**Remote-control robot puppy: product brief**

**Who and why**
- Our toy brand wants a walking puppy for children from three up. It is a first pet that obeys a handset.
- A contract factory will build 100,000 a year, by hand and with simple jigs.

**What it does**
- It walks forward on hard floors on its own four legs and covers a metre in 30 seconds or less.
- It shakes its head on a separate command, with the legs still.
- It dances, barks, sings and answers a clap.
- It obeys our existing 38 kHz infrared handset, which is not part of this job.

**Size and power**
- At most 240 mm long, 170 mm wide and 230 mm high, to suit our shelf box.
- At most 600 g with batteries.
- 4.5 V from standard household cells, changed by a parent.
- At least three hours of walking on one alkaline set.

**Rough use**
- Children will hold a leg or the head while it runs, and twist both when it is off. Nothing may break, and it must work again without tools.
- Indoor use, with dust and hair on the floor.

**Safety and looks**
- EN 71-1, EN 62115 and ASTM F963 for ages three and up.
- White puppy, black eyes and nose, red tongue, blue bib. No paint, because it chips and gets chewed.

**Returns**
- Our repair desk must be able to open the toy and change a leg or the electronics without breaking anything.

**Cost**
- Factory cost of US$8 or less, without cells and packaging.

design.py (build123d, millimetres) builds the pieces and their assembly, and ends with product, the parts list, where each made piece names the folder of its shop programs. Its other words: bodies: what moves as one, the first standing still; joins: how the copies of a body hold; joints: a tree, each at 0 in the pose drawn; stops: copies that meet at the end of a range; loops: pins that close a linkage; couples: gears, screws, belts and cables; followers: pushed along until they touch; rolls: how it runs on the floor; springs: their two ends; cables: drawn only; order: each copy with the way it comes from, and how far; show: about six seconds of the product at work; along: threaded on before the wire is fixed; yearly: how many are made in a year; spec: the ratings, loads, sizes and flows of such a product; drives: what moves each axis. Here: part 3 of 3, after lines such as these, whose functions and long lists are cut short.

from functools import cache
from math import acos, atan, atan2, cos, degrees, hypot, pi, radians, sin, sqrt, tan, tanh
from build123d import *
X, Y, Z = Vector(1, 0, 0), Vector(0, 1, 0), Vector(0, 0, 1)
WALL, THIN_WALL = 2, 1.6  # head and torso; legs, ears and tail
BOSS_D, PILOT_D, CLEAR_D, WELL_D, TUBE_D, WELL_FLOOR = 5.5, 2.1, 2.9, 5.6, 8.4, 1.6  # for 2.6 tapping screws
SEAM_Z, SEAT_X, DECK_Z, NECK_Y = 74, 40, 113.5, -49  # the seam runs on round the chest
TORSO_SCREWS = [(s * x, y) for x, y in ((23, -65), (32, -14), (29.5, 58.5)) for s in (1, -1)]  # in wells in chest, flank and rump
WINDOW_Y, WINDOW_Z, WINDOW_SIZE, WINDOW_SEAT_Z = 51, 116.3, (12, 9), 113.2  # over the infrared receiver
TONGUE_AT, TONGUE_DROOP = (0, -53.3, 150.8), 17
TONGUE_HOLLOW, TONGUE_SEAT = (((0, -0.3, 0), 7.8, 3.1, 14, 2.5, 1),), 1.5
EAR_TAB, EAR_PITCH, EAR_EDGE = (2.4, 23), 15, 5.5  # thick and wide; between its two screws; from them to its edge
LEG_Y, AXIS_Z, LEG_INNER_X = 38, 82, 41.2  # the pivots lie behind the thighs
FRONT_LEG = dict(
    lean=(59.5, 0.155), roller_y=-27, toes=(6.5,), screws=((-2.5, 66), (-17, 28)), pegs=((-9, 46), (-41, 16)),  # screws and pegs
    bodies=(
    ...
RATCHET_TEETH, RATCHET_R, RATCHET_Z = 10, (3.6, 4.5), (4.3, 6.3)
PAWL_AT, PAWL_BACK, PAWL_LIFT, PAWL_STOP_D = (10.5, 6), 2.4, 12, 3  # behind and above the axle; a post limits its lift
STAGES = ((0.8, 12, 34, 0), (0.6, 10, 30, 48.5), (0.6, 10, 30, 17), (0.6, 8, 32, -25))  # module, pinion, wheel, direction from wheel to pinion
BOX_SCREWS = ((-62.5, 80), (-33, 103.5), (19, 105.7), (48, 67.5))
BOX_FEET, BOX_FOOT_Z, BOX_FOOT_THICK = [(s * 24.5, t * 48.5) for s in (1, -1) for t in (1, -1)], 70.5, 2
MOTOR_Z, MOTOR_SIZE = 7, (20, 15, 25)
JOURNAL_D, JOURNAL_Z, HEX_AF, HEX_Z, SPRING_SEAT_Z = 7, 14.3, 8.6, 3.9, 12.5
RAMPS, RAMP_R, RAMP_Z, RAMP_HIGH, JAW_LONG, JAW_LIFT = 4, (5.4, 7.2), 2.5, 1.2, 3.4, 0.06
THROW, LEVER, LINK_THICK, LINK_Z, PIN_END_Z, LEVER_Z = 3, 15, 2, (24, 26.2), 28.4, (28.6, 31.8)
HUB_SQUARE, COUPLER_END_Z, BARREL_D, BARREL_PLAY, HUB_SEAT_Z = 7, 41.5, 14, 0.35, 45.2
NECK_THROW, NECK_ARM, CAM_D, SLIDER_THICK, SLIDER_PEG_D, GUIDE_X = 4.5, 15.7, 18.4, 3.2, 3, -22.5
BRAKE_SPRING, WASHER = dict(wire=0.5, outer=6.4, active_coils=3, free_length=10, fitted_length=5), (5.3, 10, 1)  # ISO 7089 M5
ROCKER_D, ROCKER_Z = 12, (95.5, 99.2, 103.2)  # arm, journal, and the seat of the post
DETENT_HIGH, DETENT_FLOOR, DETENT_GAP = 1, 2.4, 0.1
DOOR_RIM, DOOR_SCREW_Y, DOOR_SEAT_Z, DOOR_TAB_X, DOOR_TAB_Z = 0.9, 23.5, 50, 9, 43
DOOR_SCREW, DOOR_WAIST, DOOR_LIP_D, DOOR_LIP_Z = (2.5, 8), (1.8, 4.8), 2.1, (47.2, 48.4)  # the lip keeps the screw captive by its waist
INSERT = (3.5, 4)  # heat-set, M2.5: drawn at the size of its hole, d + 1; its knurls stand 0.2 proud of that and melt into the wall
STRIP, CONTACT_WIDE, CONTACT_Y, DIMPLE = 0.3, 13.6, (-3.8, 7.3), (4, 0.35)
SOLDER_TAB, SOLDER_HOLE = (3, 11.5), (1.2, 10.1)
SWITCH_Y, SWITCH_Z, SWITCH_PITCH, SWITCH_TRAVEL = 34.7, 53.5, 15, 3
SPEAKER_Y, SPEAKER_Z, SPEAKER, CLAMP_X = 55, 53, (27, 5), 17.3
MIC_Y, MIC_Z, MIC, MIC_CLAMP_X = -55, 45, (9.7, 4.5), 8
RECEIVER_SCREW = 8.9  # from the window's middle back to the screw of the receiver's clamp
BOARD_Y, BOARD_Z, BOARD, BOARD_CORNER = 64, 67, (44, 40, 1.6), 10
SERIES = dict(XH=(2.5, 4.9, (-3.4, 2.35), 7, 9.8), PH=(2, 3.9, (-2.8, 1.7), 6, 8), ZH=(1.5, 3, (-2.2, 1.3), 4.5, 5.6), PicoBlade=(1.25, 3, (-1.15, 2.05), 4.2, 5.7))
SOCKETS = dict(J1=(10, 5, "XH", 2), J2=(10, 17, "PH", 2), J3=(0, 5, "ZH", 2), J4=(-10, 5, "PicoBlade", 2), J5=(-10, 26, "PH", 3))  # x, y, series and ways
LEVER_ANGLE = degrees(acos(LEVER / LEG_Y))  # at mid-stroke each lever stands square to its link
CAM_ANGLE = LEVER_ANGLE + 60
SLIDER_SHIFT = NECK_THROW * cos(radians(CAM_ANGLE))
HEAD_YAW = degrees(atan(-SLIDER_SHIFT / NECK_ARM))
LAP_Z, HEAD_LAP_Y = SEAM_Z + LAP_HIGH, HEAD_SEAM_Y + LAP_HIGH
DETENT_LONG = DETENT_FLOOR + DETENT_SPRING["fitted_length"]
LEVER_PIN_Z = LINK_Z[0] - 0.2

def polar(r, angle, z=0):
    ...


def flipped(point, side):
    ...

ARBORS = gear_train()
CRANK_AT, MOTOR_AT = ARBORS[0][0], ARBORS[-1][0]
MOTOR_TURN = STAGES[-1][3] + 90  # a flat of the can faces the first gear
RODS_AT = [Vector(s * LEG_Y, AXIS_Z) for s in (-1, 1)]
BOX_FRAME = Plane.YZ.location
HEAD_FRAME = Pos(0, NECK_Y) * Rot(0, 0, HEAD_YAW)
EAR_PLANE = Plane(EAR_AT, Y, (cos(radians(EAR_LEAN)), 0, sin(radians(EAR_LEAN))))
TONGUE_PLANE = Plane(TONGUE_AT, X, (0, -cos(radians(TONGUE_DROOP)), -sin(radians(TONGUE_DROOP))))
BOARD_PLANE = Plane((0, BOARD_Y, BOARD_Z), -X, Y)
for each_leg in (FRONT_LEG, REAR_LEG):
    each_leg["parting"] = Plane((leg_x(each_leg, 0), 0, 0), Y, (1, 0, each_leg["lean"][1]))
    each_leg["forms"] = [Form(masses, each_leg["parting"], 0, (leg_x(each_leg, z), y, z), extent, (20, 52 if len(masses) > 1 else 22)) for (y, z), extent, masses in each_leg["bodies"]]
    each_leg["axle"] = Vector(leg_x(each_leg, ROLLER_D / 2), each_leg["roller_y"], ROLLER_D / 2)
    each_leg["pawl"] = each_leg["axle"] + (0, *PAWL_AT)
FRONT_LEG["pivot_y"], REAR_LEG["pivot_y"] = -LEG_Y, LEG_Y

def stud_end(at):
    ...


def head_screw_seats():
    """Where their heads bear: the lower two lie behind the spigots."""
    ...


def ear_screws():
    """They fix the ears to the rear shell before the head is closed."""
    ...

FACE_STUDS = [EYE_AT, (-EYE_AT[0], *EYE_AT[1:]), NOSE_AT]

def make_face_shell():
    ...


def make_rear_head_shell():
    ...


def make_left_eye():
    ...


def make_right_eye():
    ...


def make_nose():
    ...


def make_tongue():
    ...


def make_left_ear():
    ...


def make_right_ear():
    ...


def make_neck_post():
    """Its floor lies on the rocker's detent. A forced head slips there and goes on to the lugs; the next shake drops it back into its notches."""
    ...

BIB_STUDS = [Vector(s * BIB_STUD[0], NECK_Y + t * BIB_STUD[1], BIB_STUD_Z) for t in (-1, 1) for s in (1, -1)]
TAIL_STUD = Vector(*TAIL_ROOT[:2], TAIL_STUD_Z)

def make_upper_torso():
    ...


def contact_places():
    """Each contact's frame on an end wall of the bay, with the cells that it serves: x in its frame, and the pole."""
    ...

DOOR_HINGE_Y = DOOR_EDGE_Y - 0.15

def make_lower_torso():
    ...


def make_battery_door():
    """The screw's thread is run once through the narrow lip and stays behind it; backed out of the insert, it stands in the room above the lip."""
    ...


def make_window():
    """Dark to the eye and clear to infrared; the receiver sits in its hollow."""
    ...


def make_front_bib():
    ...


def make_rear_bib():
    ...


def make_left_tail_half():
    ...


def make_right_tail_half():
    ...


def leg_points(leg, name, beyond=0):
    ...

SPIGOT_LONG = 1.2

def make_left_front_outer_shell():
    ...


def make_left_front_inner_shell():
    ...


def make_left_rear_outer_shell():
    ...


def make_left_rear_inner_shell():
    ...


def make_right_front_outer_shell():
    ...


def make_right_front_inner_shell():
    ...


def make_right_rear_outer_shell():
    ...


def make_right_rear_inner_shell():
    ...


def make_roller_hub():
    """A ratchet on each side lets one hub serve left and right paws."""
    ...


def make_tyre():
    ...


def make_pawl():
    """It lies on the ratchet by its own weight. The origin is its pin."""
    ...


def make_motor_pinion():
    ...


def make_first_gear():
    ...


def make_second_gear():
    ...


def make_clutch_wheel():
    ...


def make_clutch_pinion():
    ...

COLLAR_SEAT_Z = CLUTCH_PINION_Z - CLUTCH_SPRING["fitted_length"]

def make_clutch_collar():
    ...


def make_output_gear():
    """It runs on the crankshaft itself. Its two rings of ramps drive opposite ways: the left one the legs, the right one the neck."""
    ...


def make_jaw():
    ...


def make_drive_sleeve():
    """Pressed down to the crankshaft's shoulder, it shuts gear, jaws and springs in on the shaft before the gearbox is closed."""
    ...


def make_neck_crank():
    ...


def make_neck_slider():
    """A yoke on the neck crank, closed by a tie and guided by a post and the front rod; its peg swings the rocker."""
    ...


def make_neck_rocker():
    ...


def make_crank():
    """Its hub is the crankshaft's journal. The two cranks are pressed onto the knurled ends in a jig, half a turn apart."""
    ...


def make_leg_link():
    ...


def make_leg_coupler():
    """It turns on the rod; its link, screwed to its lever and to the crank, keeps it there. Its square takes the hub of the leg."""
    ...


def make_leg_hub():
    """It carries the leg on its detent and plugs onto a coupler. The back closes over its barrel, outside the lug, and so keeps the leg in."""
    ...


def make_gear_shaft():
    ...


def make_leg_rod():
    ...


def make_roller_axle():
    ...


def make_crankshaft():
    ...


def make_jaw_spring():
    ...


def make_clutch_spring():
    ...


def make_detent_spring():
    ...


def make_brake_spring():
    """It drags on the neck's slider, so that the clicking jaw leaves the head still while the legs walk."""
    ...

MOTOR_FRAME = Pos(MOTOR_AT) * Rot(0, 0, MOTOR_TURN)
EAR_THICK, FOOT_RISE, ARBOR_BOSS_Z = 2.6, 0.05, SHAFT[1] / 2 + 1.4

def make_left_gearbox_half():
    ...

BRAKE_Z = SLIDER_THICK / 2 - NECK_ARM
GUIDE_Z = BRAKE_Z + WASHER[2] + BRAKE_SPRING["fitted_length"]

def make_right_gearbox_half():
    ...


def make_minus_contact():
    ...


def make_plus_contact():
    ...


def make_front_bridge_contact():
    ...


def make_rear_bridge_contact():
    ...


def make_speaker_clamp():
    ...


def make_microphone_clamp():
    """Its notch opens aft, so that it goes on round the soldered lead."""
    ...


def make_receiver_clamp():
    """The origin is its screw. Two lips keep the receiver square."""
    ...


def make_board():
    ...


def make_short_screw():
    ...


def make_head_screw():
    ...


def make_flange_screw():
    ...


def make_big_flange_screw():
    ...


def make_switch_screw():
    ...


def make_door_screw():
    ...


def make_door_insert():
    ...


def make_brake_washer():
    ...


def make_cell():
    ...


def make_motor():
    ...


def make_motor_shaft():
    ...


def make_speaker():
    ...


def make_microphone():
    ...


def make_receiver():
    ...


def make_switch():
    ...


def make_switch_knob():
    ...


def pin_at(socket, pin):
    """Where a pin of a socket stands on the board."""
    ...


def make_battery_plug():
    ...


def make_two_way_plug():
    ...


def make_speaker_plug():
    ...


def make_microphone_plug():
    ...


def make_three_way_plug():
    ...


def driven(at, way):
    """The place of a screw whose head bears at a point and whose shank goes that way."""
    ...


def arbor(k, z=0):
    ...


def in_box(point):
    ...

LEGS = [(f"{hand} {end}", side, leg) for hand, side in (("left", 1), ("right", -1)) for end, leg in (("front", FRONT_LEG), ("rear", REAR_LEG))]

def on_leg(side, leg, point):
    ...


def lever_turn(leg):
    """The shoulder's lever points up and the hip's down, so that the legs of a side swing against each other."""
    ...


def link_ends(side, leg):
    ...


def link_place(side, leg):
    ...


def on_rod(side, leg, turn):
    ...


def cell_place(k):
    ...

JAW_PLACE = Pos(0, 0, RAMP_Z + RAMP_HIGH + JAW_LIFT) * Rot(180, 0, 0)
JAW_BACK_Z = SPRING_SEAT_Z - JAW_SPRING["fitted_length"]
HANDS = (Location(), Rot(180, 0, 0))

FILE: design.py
SWITCH_AT = Vector(0, SWITCH_Y, SWITCH_Z)
RECEIVER_AT = Vector(0, WINDOW_Y, WINDOW_SEAT_Z - 1.2)
RECEIVER_SCREW_AT = RECEIVER_AT + (0, RECEIVER_SCREW, -3)  # level with the underside of the receiver

if __name__ == "__main__":
    short_screw, head_screw, flange_screw, switch_screw = make_short_screw(), make_head_screw(), make_flange_screw(), make_switch_screw()
    cell, big_flange_screw, leg_hub, detent_spring = make_cell(), make_big_flange_screw(), make_leg_hub(), make_detent_spring()
    gear_shaft, leg_rod, jaw, jaw_spring, crank, link, coupler = make_gear_shaft(), make_leg_rod(), make_jaw(), make_jaw_spring(), make_crank(), make_leg_link(), make_leg_coupler()
    axle, hub, tyre, pawl = make_roller_axle(), make_roller_hub(), make_tyre(), make_pawl()
    rollers = [Pos(on_leg(side, leg, leg["axle"])) * BOX_FRAME for _, side, leg in LEGS]
    detents = [*(on_rod(side, leg, LEVER_ANGLE) * Pos(0, 0, HUB_SEAT_Z) for _, side, leg in LEGS), HEAD_FRAME * Pos(0, 0, ROCKER_Z[2])]
    contacts = {name: frame.location for name, (frame, _) in contact_places().items()}
    sockets = {name: BOARD_PLANE.location * Pos(x, y, BOARD[2]) for name, (x, y, _, _) in SOCKETS.items()}
    assembly = Compound(children=[
        Location() * make_lower_torso(),  # Lower torso-1
        Location() * make_upper_torso(),  # Upper torso-1
        Location() * make_front_bib(),  # Front bib-1
        Location() * make_rear_bib(),  # Rear bib-1
        Location() * make_left_tail_half(),  # Left tail half-1
        Location() * make_right_tail_half(),  # Right tail half-1
        Pos(0, WINDOW_Y, WINDOW_SEAT_Z) * make_window(),  # Window-1
        Location() * make_battery_door(),  # Battery door-1
        HEAD_FRAME * make_face_shell(),  # Face shell-1
        HEAD_FRAME * make_rear_head_shell(),  # Rear head shell-1
        HEAD_FRAME * make_left_eye(),  # Left eye-1
        HEAD_FRAME * make_right_eye(),  # Right eye-1
        HEAD_FRAME * make_nose(),  # Nose-1
        HEAD_FRAME * TONGUE_PLANE.location * make_tongue(),  # Tongue-1
        HEAD_FRAME * EAR_PLANE.location * make_left_ear(),  # Left ear-1
        HEAD_FRAME * Plane(flipped(EAR_PLANE.origin, -1), -Y, flipped(EAR_PLANE.z_dir, -1)).location * make_right_ear(),  # Right ear-1
        HEAD_FRAME * make_neck_post(),  # Neck post-1
        HEAD_FRAME * make_neck_rocker(),  # Neck rocker-1
        Pos(0, -LEG_Y) * make_left_front_outer_shell(),  # Left front outer shell-1
        Pos(0, -LEG_Y) * make_left_front_inner_shell(),  # Left front inner shell-1
        Pos(0, LEG_Y) * make_left_rear_outer_shell(),  # Left rear outer shell-1
        Pos(0, LEG_Y) * make_left_rear_inner_shell(),  # Left rear inner shell-1
        Pos(0, -LEG_Y) * make_right_front_outer_shell(),  # Right front outer shell-1
        Pos(0, -LEG_Y) * make_right_front_inner_shell(),  # Right front inner shell-1
        Pos(0, LEG_Y) * make_right_rear_outer_shell(),  # Right rear outer shell-1
        Pos(0, LEG_Y) * make_right_rear_inner_shell(),  # Right rear inner shell-1
        *[place * axle for place in rollers],  # Roller axle
        *[place * hub for place in rollers],  # Roller hub
        *[place * tyre for place in rollers],  # Tyre
        *[place * Pos(*PAWL_AT, RATCHET_Z[0] if side > 0 else -RATCHET_Z[1]) * pawl for place, (_, side, _) in zip(rollers, LEGS)],  # Pawl
        BOX_FRAME * make_left_gearbox_half(),  # Left gearbox half-1
        BOX_FRAME * make_right_gearbox_half(),  # Right gearbox half-1
        BOX_FRAME * MOTOR_FRAME * Pos(0, 0, MOTOR_Z) * make_motor(),  # Motor-1
        arbor(4, MOTOR_Z) * make_motor_shaft(),  # Motor shaft-1
        arbor(4) * make_motor_pinion(),  # Motor pinion-1
        arbor(3) * make_first_gear(),  # First gear-1
        arbor(2) * make_second_gear(),  # Second gear-1
        *[arbor(k) * gear_shaft for k in (3, 2, 1)],  # Gear shaft
        arbor(1) * make_clutch_wheel(),  # Clutch wheel-1
        arbor(1) * make_clutch_pinion(),  # Clutch pinion-1
        arbor(1, COLLAR_SEAT_Z) * make_clutch_spring(),  # Clutch spring-1
        arbor(1, COLLAR_SEAT_Z) * make_clutch_collar(),  # Clutch collar-1
        arbor(0) * make_output_gear(),  # Output gear-1
        *[arbor(0) * hand * JAW_PLACE * jaw for hand in HANDS],  # Jaw
        *[arbor(0) * hand * Pos(0, 0, JAW_BACK_Z) * jaw_spring for hand in HANDS],  # Jaw spring
        arbor(0) * make_drive_sleeve(),  # Drive sleeve-1
        arbor(0) * make_neck_crank(),  # Neck crank-1
        arbor(0) * make_crankshaft(),  # Crankshaft-1
        *[arbor(0) * Rot(0, turn, 0) * crank for turn in (0, 180)],  # Crank
        BOX_FRAME * Pos(SLIDER_SHIFT, 0, -NECK_ARM) * make_neck_slider(),  # Neck slider-1
        BOX_FRAME * Pos(GUIDE_X, AXIS_Z, BRAKE_Z) * make_brake_washer(),  # Brake washer-1
        BOX_FRAME * Pos(GUIDE_X, AXIS_Z, BRAKE_Z + WASHER[2]) * make_brake_spring(),  # Brake spring-1
        *[BOX_FRAME * Pos(at) * leg_rod for at in RODS_AT],  # Leg rod
        *[link_place(side, leg) * link for _, side, leg in LEGS],  # Leg link
        *[on_rod(side, leg, lever_turn(leg)) * coupler for _, side, leg in LEGS],  # Leg coupler
        *[on_rod(side, leg, LEVER_ANGLE) * leg_hub for _, side, leg in LEGS],  # Leg hub
        *[place * Pos(0, 0, DETENT_FLOOR) * detent_spring for place in detents],  # Detent spring
        contacts["minus"] * make_minus_contact(),  # Minus contact-1
        contacts["plus"] * make_plus_contact(),  # Plus contact-1
        contacts["front"] * make_front_bridge_contact(),  # Front bridge contact-1
        contacts["rear"] * make_rear_bridge_contact(),  # Rear bridge contact-1
        *[cell_place(k) * cell for k in (-1, 0, 1)],  # Cell
        BOARD_PLANE.location * make_board(),  # Board-1
        sockets["J1"] * make_battery_plug(),  # Battery plug-1
        sockets["J2"] * make_two_way_plug(),  # Two-way plug-1
        sockets["J3"] * make_speaker_plug(),  # Speaker plug-1
        sockets["J4"] * make_microphone_plug(),  # Microphone plug-1
        sockets["J5"] * make_three_way_plug(),  # Three-way plug-1
        Pos(SWITCH_AT) * make_switch(),  # Switch-1
        Pos(SWITCH_AT + X * SWITCH_TRAVEL / 2) * make_switch_knob(),  # Switch knob-1
        Pos(0, SPEAKER_Y, SPEAKER_Z) * make_speaker(),  # Speaker-1
        Pos(0, SPEAKER_Y, SPEAKER_Z + SPEAKER[1]) * make_speaker_clamp(),  # Speaker clamp-1
        Pos(0, MIC_Y, MIC_Z) * make_microphone(),  # Microphone-1
        Pos(0, MIC_Y, MIC_Z + MIC[1]) * make_microphone_clamp(),  # Microphone clamp-1
        Pos(RECEIVER_AT) * Rot(0, 0, -90) * make_receiver(),  # Infrared receiver-1
        Pos(RECEIVER_SCREW_AT) * make_receiver_clamp(),  # Receiver clamp-1
        driven((0, DOOR_SCREW_Y, DOOR_LIP_Z[0]), Z) * make_door_screw(),  # Door screw-1
        Pos(0, DOOR_SCREW_Y, DOOR_SEAT_Z + WELL_FLOOR + INSERT[1]) * make_door_insert(),  # Door insert-1
        *[driven(SWITCH_AT + (s * SWITCH_PITCH / 2, 0, 0.5), -Z) * switch_screw for s in (1, -1)],  # Switch screw
        *[driven((s * MIC_CLAMP_X, MIC_Y, MIC_Z + MIC[1] + THIN_WALL), -Z) * switch_screw for s in (1, -1)],  # Microphone screw
        driven(RECEIVER_SCREW_AT - Z * THIN_WALL, Z) * switch_screw,  # Receiver screw-1
        *[driven((s * CLAMP_X, SPEAKER_Y, SPEAKER_Z + SPEAKER[1] + WALL), -Z) * short_screw for s in (1, -1)],  # Clamp screw
        *[driven((EAR_THICK, y, z), -X) * short_screw for y, z in BOX_SCREWS],  # Gearbox screw
        *[driven((x, y, BOX_FOOT_Z + BOX_FOOT_THICK + 2 * FOOT_RISE), -Z) * short_screw for x, y in BOX_FEET],  # Foot screw
        *[driven((x, y, LAP_Z - WELL_FLOOR), Z) * short_screw for x, y in TORSO_SCREWS],  # Torso screw
        *[HEAD_FRAME * driven(at, -Y) * head_screw for at in head_screw_seats()],  # Head screw
        *[HEAD_FRAME * driven(at - Y * (EAR_TAB[0] - 0.02), Y) * short_screw for at in ear_screws()],  # Ear screw
        detents[4] * Pos(0, 0, DETENT_LONG) * big_flange_screw,  # Neck screw-1
        *[place * Pos(0, 0, DETENT_LONG) * big_flange_screw for place in detents[:4]],  # Hub screw
        *[on_rod(side, leg, lever_turn(leg)) * driven((LEVER, 0, LEVER_PIN_Z), Z) * flange_screw for _, side, leg in LEGS],  # Lever screw
        *[driven(on_leg(side, leg, at), X * side) * short_screw for _, side, leg in LEGS for at in leg_points(leg, "screws", SPIGOT_LONG + WELL_FLOOR)],  # Leg screw

        *[driven(in_box(CRANK_AT + polar(s * THROW, LEVER_ANGLE, s * PIN_END_Z)), -X * s) * flange_screw for s in (1, -1)],  # Crank screw
        driven((GUIDE_Z, GUIDE_X, AXIS_Z), -X) * flange_screw,  # Guide screw-1
        *[driven(at, Z) * flange_screw for at in BIB_STUDS],  # Bib screw
        driven(TAIL_STUD, Z) * big_flange_screw,  # Tail screw-1
        *[HEAD_FRAME * driven(stud_end(at), -Y) * flange_screw for at in FACE_STUDS],  # Face screw
        HEAD_FRAME * TONGUE_PLANE.location * driven((0, 0, -TONGUE_SEAT), Z) * short_screw,  # Tongue screw-1
    ])


# ---------------------------------------------------------------- product

def made(name, material, finish, **more):
    return {name: {"folder": name.lower().replace(" ", "_"), "material": material, "finish": finish, **more}}


def copies(name, count):
    return [f"{name}-{k + 1}" for k in range(count)]


def put(names, way, travel):
    return {"put": names if isinstance(names, list) else [names], "from": list(way), "travel": travel}


def hinge(name, on, moves, at, axis, **more):
    return {"name": name, "type": "hinge", "on": on, "moves": moves, "at": list(at), "axis": list(axis), **more}


def wire(colour, *points):
    """A lead of 28 AWG on the frame."""
    points = [Vector(point) for point in points]
    ways = [(b - a).normalized() for a, b in zip([points[0], *points], [*points[1:], points[-1]])]
    return {"d": 1, "finish": f"{colour} plastic", "through": [["frame", list(at), list(way)] for at, way in zip(points, ways)]}


def into_plug(name, pin):
    """The last two points of a lead, which enters a plug from behind."""
    (x, y), (_, _, sides, _, mated) = pin_at(name, pin), SERIES[SOCKETS[name][2]]
    return [BOARD_PLANE.from_local_coords((x, y + sum(sides) / 2, BOARD[2] + mated + more)) for more in (2, 0)]


def abreast(points, k):
    """The way of wire k of a flat lead, to the right of its middle."""
    points = [Vector(point) for point in points]
    return [at + (b - a).cross(Z).normalized() * 1.1 * k for a, at, b in zip([points[0], *points], points, [*points[1:], points[-1]])]


def solder_tab(name):
    return contact_places()[name][0].from_local_coords((0, SOLDER_TAB[1] - 0.4, STRIP / 2))


WHITE, BLUE, BLACK, RED, IVORY = "#f3f1ec plastic", "#12a0e0 plastic", "#0c0c0e plastic", "#e3121c plastic", "#ece4cc plastic"
ACETAL, NYLON = "acetal (POM)", "PA6"
PIECES = {}
for name in ("Lower torso", "Upper torso", "Battery door", "Left tail half", "Right tail half", "Face shell", "Rear head shell", "Left ear", "Right ear", "Neck post", "Speaker clamp", "Microphone clamp", "Receiver clamp",
             *(f"{leg.capitalize()} {half} shell" for leg, _, _ in LEGS for half in ("outer", "inner"))):
    PIECES |= made(name, "ABS", WHITE)
for name, finish in (("Front bib", BLUE), ("Rear bib", BLUE), ("Left eye", BLACK), ("Right eye", BLACK), ("Nose", BLACK), ("Tongue", RED)):
    PIECES |= made(name, "ABS", finish)
for name in ("First gear", "Clutch wheel", "Clutch collar", "Output gear", "Drive sleeve", "Neck crank", "Crank", "Leg coupler", "Leg hub", "Neck rocker", "Roller hub"):
    PIECES |= made(name, ACETAL, "white plastic")
for name in ("Motor pinion", "Second gear", "Clutch pinion", "Jaw", "Neck slider", "Leg link", "Pawl"):
    PIECES |= made(name, NYLON, IVORY)
for name in ("Left gearbox half", "Right gearbox half"):
    PIECES |= made(name, NYLON, "#d8c9a3 plastic")
for name in ("Gear shaft", "Leg rod", "Roller axle", "Crankshaft"):
    PIECES |= made(name, "cold-heading steel C10C", "nickel")
for name in ("Minus contact", "Front bridge contact", "Rear bridge contact"):
    PIECES |= made(name, "stainless spring steel 301", "nickel", flexible=True)
PIECES |= made("Plus contact", "stainless spring steel 301", "nickel") | made("Window", "PC", "#2a1a22 plastic") | made("Tyre", "TPE", "#77736c rubber") | made("Board", "FR4", "green")
for name in ("Jaw spring", "Clutch spring", "Brake spring", "Detent spring"):
    PIECES |= made(name, "stainless steel 304", "stainless steel")
for name in ("Clamp screw", "Gearbox screw", "Foot screw", "Torso screw", "Ear screw", "Leg screw", "Tongue screw"):
    PIECES[name] = {"bought": "TAPPING 2.6x8"}
for name in ("Crank screw", "Lever screw", "Guide screw", "Bib screw", "Face screw"):
    PIECES[name] = {"bought": "flange-head tapping screw PWA 2.3 x 5", "material": "steel", "finish": "nickel", "grams": 0.35,
                    "threads": [{"male": True, "d": 2.3, "pitch": -0.9, "from": [0, 0, 0], "to": [0, 0, -5]}]}
for name in ("Hub screw", "Neck screw", "Tail screw"):
    PIECES[name] = {"bought": "flange-head tapping screw PWA 3 x 10, flange 10", "material": "steel", "finish": "nickel", "grams": 1.1,
                    "threads": [{"male": True, "d": 3, "pitch": -1.1, "from": [0, 0, 0], "to": [0, 0, -10]}]}
MOTOR_NAME, SWITCH_NAME = "130-size brushed DC motor 4.5 V 1.5 W, 9000 rpm, with knurled shaft and suppression capacitor", "slide switch, 3 mm travel, silver contacts, 2 A 12 V DC"
PIECES |= {
    "Head screw": {"bought": "TAPPING 2.6x10"}, "Switch screw": {"bought": "TAPPING 2x5"},
    "Microphone screw": {"bought": "TAPPING 2x5"}, "Receiver screw": {"bought": "TAPPING 2x5"},
    "Door screw": {"bought": "captive pan-head screw M2.5 x 8, waisted to 1.8", "material": "steel", "finish": "nickel", "grams": 0.45,
                   "threads": [{"male": True, "d": DOOR_SCREW[0], "pitch": 0.45, "from": [0, 0, -DOOR_WAIST[1]], "to": [0, 0, -DOOR_SCREW[1]]}]},
    "Door insert": {"bought": "INSERT M2.5x4"}, "Brake washer": {"bought": "ISO7089 M5"}, "Cell": {"bought": "CELL AA"},
    "Motor": {"bought": MOTOR_NAME, "material": "steel", "finish": "zinc steel", "grams": 16}, "Motor shaft": {"bought": MOTOR_NAME, "material": "steel", "finish": "steel", "grams": 0.8},
    "Switch": {"bought": SWITCH_NAME, "material": "steel", "finish": "nickel", "grams": 1}, "Switch knob": {"bought": SWITCH_NAME, "material": "PA6", "finish": BLACK, "grams": 0.2},
    "Speaker": {"bought": "speaker 27 mm, 8 ohm 0.5 W", "material": "steel", "finish": "zinc steel", "grams": 6},
    "Microphone": {"bought": "electret microphone 9.7 x 4.5", "material": "aluminium", "finish": "aluminium", "grams": 0.7},
    "Infrared receiver": {"bought": "infrared receiver VS1838B, 38 kHz", "material": "epoxy", "finish": BLACK, "grams": 0.4},
    "Battery plug": {"bought": "JST XH connector, 2 ways, socket with plug, 3 A", "material": "PA6", "finish": "white plastic", "grams": 0.5},
    "Speaker plug": {"bought": "JST ZH connector, 2 ways, socket with plug, 1 A", "material": "PA6", "finish": "white plastic", "grams": 0.15},
    "Microphone plug": {"bought": "Molex PicoBlade connector, 2 ways, socket with plug, 1 A", "material": "PA6", "finish": "white plastic", "grams": 0.1},
    "Two-way plug": {"bought": "JST PH connector, 2 ways, socket with plug, 2 A", "material": "PA6", "finish": "white plastic", "grams": 0.3},
    "Three-way plug": {"bought": "JST PH connector, 3 ways, socket with plug, 2 A", "material": "PA6", "finish": "white plastic", "grams": 0.4},
}

PLUGS = dict(J1="Battery plug", J2="Two-way plug", J3="Speaker plug", J4="Microphone plug", J5="Three-way plug")
GEAR_BODIES = ("output gear", "clutch", "second gear", "first gear", "rotor")
MESHES = (("Clutch pinion-1", "Output gear-1"), ("Second gear-1", "Clutch wheel-1"), ("First gear-1", "Second gear-1"), ("Motor pinion-1", "First gear-1"))
CRANK_AXIS, NECK_AXIS = in_box(CRANK_AT), Vector(0, NECK_Y, ROCKER_Z[2])
LEG_SWING, NECK_SWING = (-11.1, 12.1), 16  # what the cranks give
# A leg turns with its hub, and the post with its rocker, until the detent lets go: here each pair is one body
BODIES = {
    "frame": ["Lower torso-1"], "output gear": ["Output gear-1"], "rotor": ["Motor shaft-1", "Motor pinion-1"], "first gear": ["First gear-1", "Gear shaft-1"], "second gear": ["Second gear-1", "Gear shaft-2"],
    # The clutch's pinion turns with its wheel until it lifts against the spring and slips: here they are one body
    "clutch": ["Clutch wheel-1", "Clutch pinion-1", "Clutch spring-1", "Clutch collar-1", "Gear shaft-3"],
    "crankshaft": ["Crankshaft-1", "Drive sleeve-1", "Jaw spring-1", *copies("Crank", 2), *copies("Crank screw", 2)], "leg jaw": ["Jaw-1"],
    "neck crank": ["Neck crank-1", "Jaw spring-2"], "neck jaw": ["Jaw-2"], "neck slider": ["Neck slider-1"], "switch knob": ["Switch knob-1"],
    "head": ["Face shell-1", "Rear head shell-1", "Left eye-1", "Right eye-1", "Nose-1", "Tongue-1", "Left ear-1", "Right ear-1", "Neck post-1", "Neck rocker-1", "Neck screw-1", "Tongue screw-1",
             "Detent spring-5", *copies("Head screw", 4), *copies("Ear screw", 2), *copies("Face screw", 3)],
}
JOINTS = [
    hinge("drive", "frame", "output gear", CRANK_AXIS, X),
    *[hinge(body, "frame", body, in_box(at), X) for body, (at, _) in zip(GEAR_BODIES[1:], ARBORS[1:])],
    # Each jaw holds one way only, and clicks over its ramps the other way
    hinge("leg freewheel", "output gear", "crankshaft", CRANK_AXIS, X, holds_by=["Jaw-1", "Output gear-1"]),
    hinge("neck freewheel", "output gear", "neck crank", CRANK_AXIS, -X, holds_by=["Jaw-2", "Output gear-1"]),
    *[{"name": jaw_body, "type": "slide", "on": on, "moves": jaw_body, "at": list(CRANK_AXIS + X * side * JAW_BACK_Z), "axis": [side, 0, 0], "range": [0, RAMP_HIGH]}
      for jaw_body, on, side in (("leg jaw", "crankshaft", 1), ("neck jaw", "neck crank", -1))],
    {"name": "neck slider", "type": "slide", "on": "frame", "moves": "neck slider", "at": [-NECK_ARM, GUIDE_X, AXIS_Z], "axis": [0, 1, 0], "range": [-NECK_THROW - SLIDER_SHIFT, NECK_THROW - SLIDER_SHIFT]},
    hinge("neck", "frame", "head", NECK_AXIS, Z, range=[-NECK_SWING - HEAD_YAW, NECK_SWING - HEAD_YAW]),
    {"name": "power", "type": "slide", "on": "frame", "moves": "switch knob", "at": list(SWITCH_AT), "axis": [-1, 0, 0], "range": [0, SWITCH_TRAVEL], "holds_by": ["Switch-1", "Switch knob-1"]},
]
LOOPS = [
    {"between": ["neck slider", "neck crank"], "type": "slot", "at": list(in_box(CRANK_AT + polar(NECK_THROW, CAM_ANGLE, -NECK_ARM))), "axis": [1, 0, 0], "along": [0, 0, 1]},
    {"between": ["head", "neck slider"], "type": "slot", "at": [-NECK_ARM, NECK_Y + SLIDER_SHIFT, ROCKER_Z[0] + 2], "axis": [0, 0, 1], "along": list(polar(1, HEAD_YAW))},
]
FOLLOWERS = [{"joint": "leg jaw", "between": ["Jaw-1", "Output gear-1"], "toward": -1}, {"joint": "neck jaw", "between": ["Jaw-2", "Output gear-1"], "toward": -1}]
JOINS = [["Motor pinion-1", "Motor shaft-1", "press"], ["First gear-1", "Gear shaft-1", "press"], ["Second gear-1", "Gear shaft-2", "press"], ["Clutch wheel-1", "Gear shaft-3", "press"],
         ["Clutch collar-1", "Gear shaft-3", "press"], ["Crank-1", "Crankshaft-1", "press"], ["Crank-2", "Crankshaft-1", "press"], ["Drive sleeve-1", "Crankshaft-1", "press"],
         ["Rear head shell-1", "Face shell-1", "press"], ["Right tail half-1", "Left tail half-1", "glue"],
         ["Window-1", "Upper torso-1", "glue"],
         ["Door insert-1", "Lower torso-1", "press"],  # it is pressed in hot
         *[[f"{name} contact-1", "Lower torso-1", "press"] for name in ("Minus", "Plus", "Front bridge", "Rear bridge")],
         *[[f"{name}-1", "Board-1", "solder"] for name in PLUGS.values()]]  # only the socket is soldered; its plug pulls out
STOPS = [{"joint": "power", "at": at, "between": ["Switch knob-1", "Switch-1"]} for at in (0, SWITCH_TRAVEL)]
LEG_GROUPS, LINK_STEPS, LEG_STEPS = [], [], []
for k, (name, side, leg) in enumerate(LEGS, 1):
    outer, inner, out = f"{name.capitalize()} outer shell-1", f"{name.capitalize()} inner shell-1", X * side
    leg_screws, (crank_pin, lever_pin) = [f"Leg screw-{2 * k - 1}", f"Leg screw-{2 * k}"], link_ends(side, leg)
    BODIES |= {f"{name} leg": [outer, inner, *(f"{piece}-{k}" for piece in ("Leg coupler", "Lever screw", "Leg hub", "Detent spring", "Hub screw", "Roller axle")), *leg_screws],
               f"{name} link": [f"Leg link-{k}"], f"{name} roller": [f"Roller hub-{k}", f"Tyre-{k}"], f"{name} pawl": [f"Pawl-{k}"]}
    JOINTS += [hinge(f"{name.split()[0]} {'shoulder' if leg is FRONT_LEG else 'hip'}", "frame", f"{name} leg", on_leg(side, leg, (30, 0, AXIS_Z)), X, range=list(LEG_SWING)),
               hinge(f"{name} link", "crankshaft", f"{name} link", in_box(crank_pin), X),
               hinge(f"{name} roller", f"{name} leg", f"{name} roller", on_leg(side, leg, leg["axle"]), X),
               hinge(f"{name} pawl", f"{name} leg", f"{name} pawl", on_leg(side, leg, leg["pawl"] + X * sum(RATCHET_Z) / 2), X, range=[-PAWL_LIFT, 0])]
    LOOPS.append({"between": [f"{name} link", f"{name} leg"], "at": list(in_box(lever_pin)), "axis": [1, 0, 0]})
    FOLLOWERS.append({"joint": f"{name} pawl", "between": [f"Pawl-{k}", f"Roller hub-{k}"], "toward": 1})
    STOPS.append({"joint": f"{name} pawl", "at": -PAWL_LIFT, "between": [f"Pawl-{k}", outer]})
    JOINS.append([f"Tyre-{k}", f"Roller hub-{k}", "press"])
    LEG_GROUPS += [{"group": f"{name} roller", "steps": [{"put": [f"Roller hub-{k}"]}, put(f"Tyre-{k}", out, 15)]},
                   {"group": f"{name} lever", "steps": [{"put": [f"Leg coupler-{k}"]}, put(f"Leg link-{k}", -out, 12), put(f"Lever screw-{k}", -out, 12)]},
                   {"group": f"{name} inner", "steps": [{"put": [f"Leg hub-{k}"]}, put(inner, out, 30), put(f"Detent spring-{k}", out, 25), put(f"Hub screw-{k}", out, 25)]},
                   {"group": f"{name} leg", "steps": [{"put": [outer]}, put(f"Roller axle-{k}", -out, 20), put(f"Pawl-{k}", -out, 20), put(f"@{name} roller", -out, 30),
                                                      put(f"@{name} inner", -out, 40), put(leg_screws, -out, 25)]}]
    LINK_STEPS.append(put(f"@{name} lever", out, 20))
    LEG_STEPS.append(put(f"@{name} leg", out, 40))

AHEAD = polar(1, HEAD_YAW - 90)
ORDER = [
    *LEG_GROUPS,
    {"group": "motor", "steps": [{"put": ["Motor-1", "Motor shaft-1"]}, put("Motor pinion-1", X, 10)]},
    {"group": "first gear", "steps": [{"put": ["Gear shaft-1"]}, put("First gear-1", X, 20)]},
    {"group": "second gear", "steps": [{"put": ["Gear shaft-2"]}, put("Second gear-1", X, 22)]},
    {"group": "clutch", "steps": [{"put": ["Gear shaft-3"]}, put("Clutch wheel-1", X, 22), put("Clutch pinion-1", -X, 28), put("Clutch spring-1", -X, 22), put("Clutch collar-1", -X, 16)]},
    {"group": "crankshaft", "steps": [{"put": ["Crankshaft-1"]}, put("Crank-2", -X, 15)]},
    # The crankshaft stands in the right half and pilots all that runs on it. Gears, clutch, jaws and cam are greased before the left half goes on
    {"group": "drive", "steps": [
        {"put": ["Right gearbox half-1"]}, put("@crankshaft", -X, 45), put("Neck slider-1", X, 45), put("Brake washer-1", X, 25), put("Brake spring-1", X, 25), put("Guide screw-1", X, 25),
        put("Neck crank-1", X, 45), put("Jaw spring-2", X, 40), put("Jaw-2", X, 35), put("Output gear-1", X, 30),
        put("Jaw-1", X, 25), put("Jaw spring-1", X, 20), put("Drive sleeve-1", X, 25), put("@clutch", X, 50), put("@second gear", X, 50), put("@motor", X, 45), put("@first gear", X, 50),
        put("Neck rocker-1", polar(1, HEAD_YAW), 25), put("Left gearbox half-1", X, 30), put(copies("Gearbox screw", 4), X, 30), put("Crank-1", X, 15),
        put(copies("Leg rod", 2), X, 75), *LINK_STEPS[:2], put("Crank screw-1", X, 10), *LINK_STEPS[2:], put("Crank screw-2", -X, 10),
        put("Neck post-1", Z, 15), put("Detent spring-5", Z, 35), put("Neck screw-1", Z, 45)]},
    {"group": "tail", "steps": [{"put": ["Left tail half-1"]}, put("Right tail half-1", -X, 10)]},
    {"group": "back", "steps": [{"put": ["Upper torso-1"]}, put("Window-1", -Z, 45), put("Infrared receiver-1", -Z, 45), put("Receiver clamp-1", -Z, 45), put("Receiver screw-1", -Z, 45), put("@tail", Z, 20), put("Tail screw-1", -Z, 35),
                                put("Front bib-1", Z, 55), put("Rear bib-1", Z, 25), put(copies("Bib screw", 4), -Z, 45)]},
    {"group": "board", "steps": [{"put": ["Board-1"]}, put([f"{name}-1" for name in PLUGS.values()], Y, 10)]},
    {"group": "face", "steps": [{"put": ["Face shell-1"]}, put(["Left eye-1", "Right eye-1", "Nose-1"], AHEAD, 40), put("Tongue-1", AHEAD, 15), put(copies("Face screw", 3), -AHEAD, 60),
                                put("Tongue screw-1", -AHEAD * cos(radians(TONGUE_DROOP)) + Z * sin(radians(TONGUE_DROOP)), 70)]},
    {"group": "back of head", "steps": [{"put": ["Rear head shell-1"]}, *[put(name, flipped(EAR_PLANE.z_dir, side).rotate(Axis.Z, HEAD_YAW), 20) for name, side in (("Left ear-1", 1), ("Right ear-1", -1))],
                                        put(copies("Ear screw", 2), AHEAD, 25)]},
    {"put": ["Lower torso-1"]},
    put([f"{name} contact-1" for name in ("Minus", "Plus", "Front bridge", "Rear bridge")], -Z, 35), put("Door insert-1", Z, 30), put("Microphone-1", Z, 35), put("Microphone clamp-1", Z, 35), put(copies("Microphone screw", 2), Z, 35), put("Speaker-1", Z, 30), put("Speaker clamp-1", Z, 25),
    put(copies("Clamp screw", 2), Z, 25), put(["Switch-1", "Switch knob-1"], Z, 35), put(copies("Switch screw", 2), Z, 30),
    # The leads are soldered before their parts go in, dabbed with hot melt at their tabs, and plugged before the back closes
    put("@drive", Z, 85), put(copies("Foot screw", 4), Z, 50), put("@board", Z, 45), *LEG_STEPS, put("@back", Z, 80), put(copies("Torso screw", len(TORSO_SCREWS)), -Z, 40),
    put("@face", AHEAD, 50), put("@back of head", -AHEAD, 35), put(copies("Head screw", 4), -AHEAD, 40),
    put(copies("Cell", 3), -Z, 30),
    {"put": ["Battery door-1"], "turn": {"at": [0, DOOR_HINGE_Y, DOOR_TAB_Z - 1], "axis": [1, 0, 0], "angle": -4.5}, "path": [[0, 2.5, -0.2], [0, 0, -25]]}, put("Door screw-1", -Z, 15),
]

MOTOR_TABS = [in_box(MOTOR_AT + polar(s * 7.5, MOTOR_TURN, MOTOR_Z - MOTOR_SIZE[2] - 3.5)) for s in (1, -1)]
SERVICE_LOOP = ((11, 44, 109.3), (11, 30, 108.6), (10, 18, 104), (6, 10, 102), (-5, 10, 102), (-11.5, 18, 104), (-11, 30, 108.5), (-10, 44, 108.5), (-4, 53.5, 105.3), (7, 57, 103.9), (15, 59, 103.3))
CABLES = [
    wire("red", solder_tab("plus"), (11, 22, 67.5), (5, 31, 64), SWITCH_AT + (3, 0, 8)),
    wire("red", SWITCH_AT + (0, 0, 8), (-3, 39, 62), (-10, 48, 62.5), (-9, 65, 64), (-9, 76, 66.5), *into_plug("J1", 1)),
    wire("black", solder_tab("minus"), (-19, -34, 68), (-22, -19, 66.5), (-22, 0, 66.5), (-21, 16, 66.5), (-15, 26, 64.5), (-12, 48, 62.5), (-11, 65, 64), (-11, 76, 66.5), *into_plug("J1", 2)),
    wire("yellow", MOTOR_TABS[0], (-24, 57, 93.5), (-24, 66, 89), (-18, 75, 88), (-12, 78.5, 86), *into_plug("J2", 1)),
    wire("blue", MOTOR_TABS[1], (-24.5, 51, 83), (-24.5, 66, 83), (-20, 75, 83), (-14, 78, 83.5), *into_plug("J2", 2)),
    *[wire("white", (x, SPEAKER_Y + 9, SPEAKER_Z + 2.7), (x, 68, 60), (x, 77, 65), *into_plug("J3", pin)) for pin, x in ((1, 1), (2, -1))],
    *[wire(colour, (s, MIC_Y, MIC_Z + MIC[1]), (3 + s, -52, 58), (12 + s, -45, 66.5), (20 + s, -33, 67.3), (22 + s, -18, 66.5), (22 + s, 0, 66.5), (21 + s, 15, 66.5), (16 + s, 26, 64.5), (11 + s, 48, 62.5),
           (10 + s, 65, 64), (10 + s, 76, 66.5), *into_plug("J4", pin)) for colour, pin, s in (("green", 1, 1), ("black", 2, -1))],
    # The receiver's lead is 160 long; its service loop lies on the roof of the gearbox, round the ear of a screw, where nothing moves
    *[wire(colour, RECEIVER_AT + (6.5, -2.54 * k, -2), *abreast(SERVICE_LOOP, k), (19 + k, 63, 103.2 - k), (18.5 + k, 67.5, 101.5 - k), (16 + 1.3 * k, 74.5, 97.5 - k), (12 + 2 * k, 77.5, 94.5 - k), *into_plug("J5", 2 - k))
      for colour, k in (("orange", 1), ("black", 0), ("red", -1))],
]

product = {
    "name": "Remote-control robot puppy",
    "yearly": 100000,
    "pieces": PIECES,
    "bodies": BODIES,
    "joins": JOINS,
    "joints": JOINTS,
    "loops": LOOPS,
    "followers": FOLLOWERS,
    "couples": [{"follows": GEAR_BODIES[k + 1], "drive": GEAR_BODIES[k] if k else "drive", "ratio": -stage[2] / stage[1], "between": list(MESHES[k])} for k, stage in enumerate(STAGES)],
    "stops": STOPS,
    "springs": [{"copy": f"Jaw spring-{k}", "from": [jaw_body, list(CRANK_AXIS + X * side * JAW_BACK_Z)], "to": [body, list(CRANK_AXIS + X * side * SPRING_SEAT_Z)]}
                for k, jaw_body, body, side in ((1, "leg jaw", "crankshaft", 1), (2, "neck jaw", "neck crank", -1))],
    "drives": [{"joint": "drive", "by": ["Motor-1", "Motor shaft-1"], "rated": 0.065, "peak": 0.12, "speed": 530}],
    # A roller runs only while its leg swings forward; on the back stroke its pawl locks it
    "rolls": {"along": [0, -1, 0], "wheels": [[f"{name} roller", f"Tyre-{k}"] for k, (name, _, _) in enumerate(LEGS, 1)]},
    # One rail: 4.5 V from three AA cells; about 0.35 A when it walks, 0.5 A when the clutch slips, 1 A for an instant at the start.
    # Plus runs through the slide switch of 2 A, which is the stop, to J1, a guard against reversed cells and a resettable fuse of 1.1 A; minus goes straight to J1.
    # Motor: H-bridge, J2, yellow and blue. Speaker: voice chip and transistor, J3, white pair. Microphone: amplifier on a filtered supply, J4, green and black.
    # Infrared receiver: interrupt input, J5, orange, black and red. There are no brakes or encoders, and no lead enters the head or a leg.
    # Each lead fits its own socket only: cells XH (3 A), motor PH (2 A), speaker ZH, microphone PicoBlade, receiver PH of three ways.
    "cables": CABLES,
    "order": ORDER,
    "show": [{"move": {"drive": 900, "leg freewheel": 0, "neck freewheel": 900, "roll": 140}, "seconds": 3.2, "steady": True},  # forward, it walks
             {"move": {"drive": 90, "leg freewheel": 810, "neck freewheel": 900}, "seconds": 2.8, "steady": True}],  # in reverse, it shakes its head
    "spec": {"grams": 500, "size": [None, None, 210], "volts": 4.5,
             "work": [{"drive": "drive", "by": "motor", "out": "left shoulder", "travel": 11, "newtons": 60, "rated": 65}],  # degrees each way from mid-stroke, and N mm
             "loads": [{"joint": "drive", "newton_metres": 0.12}]},  # the clutch slips here
}
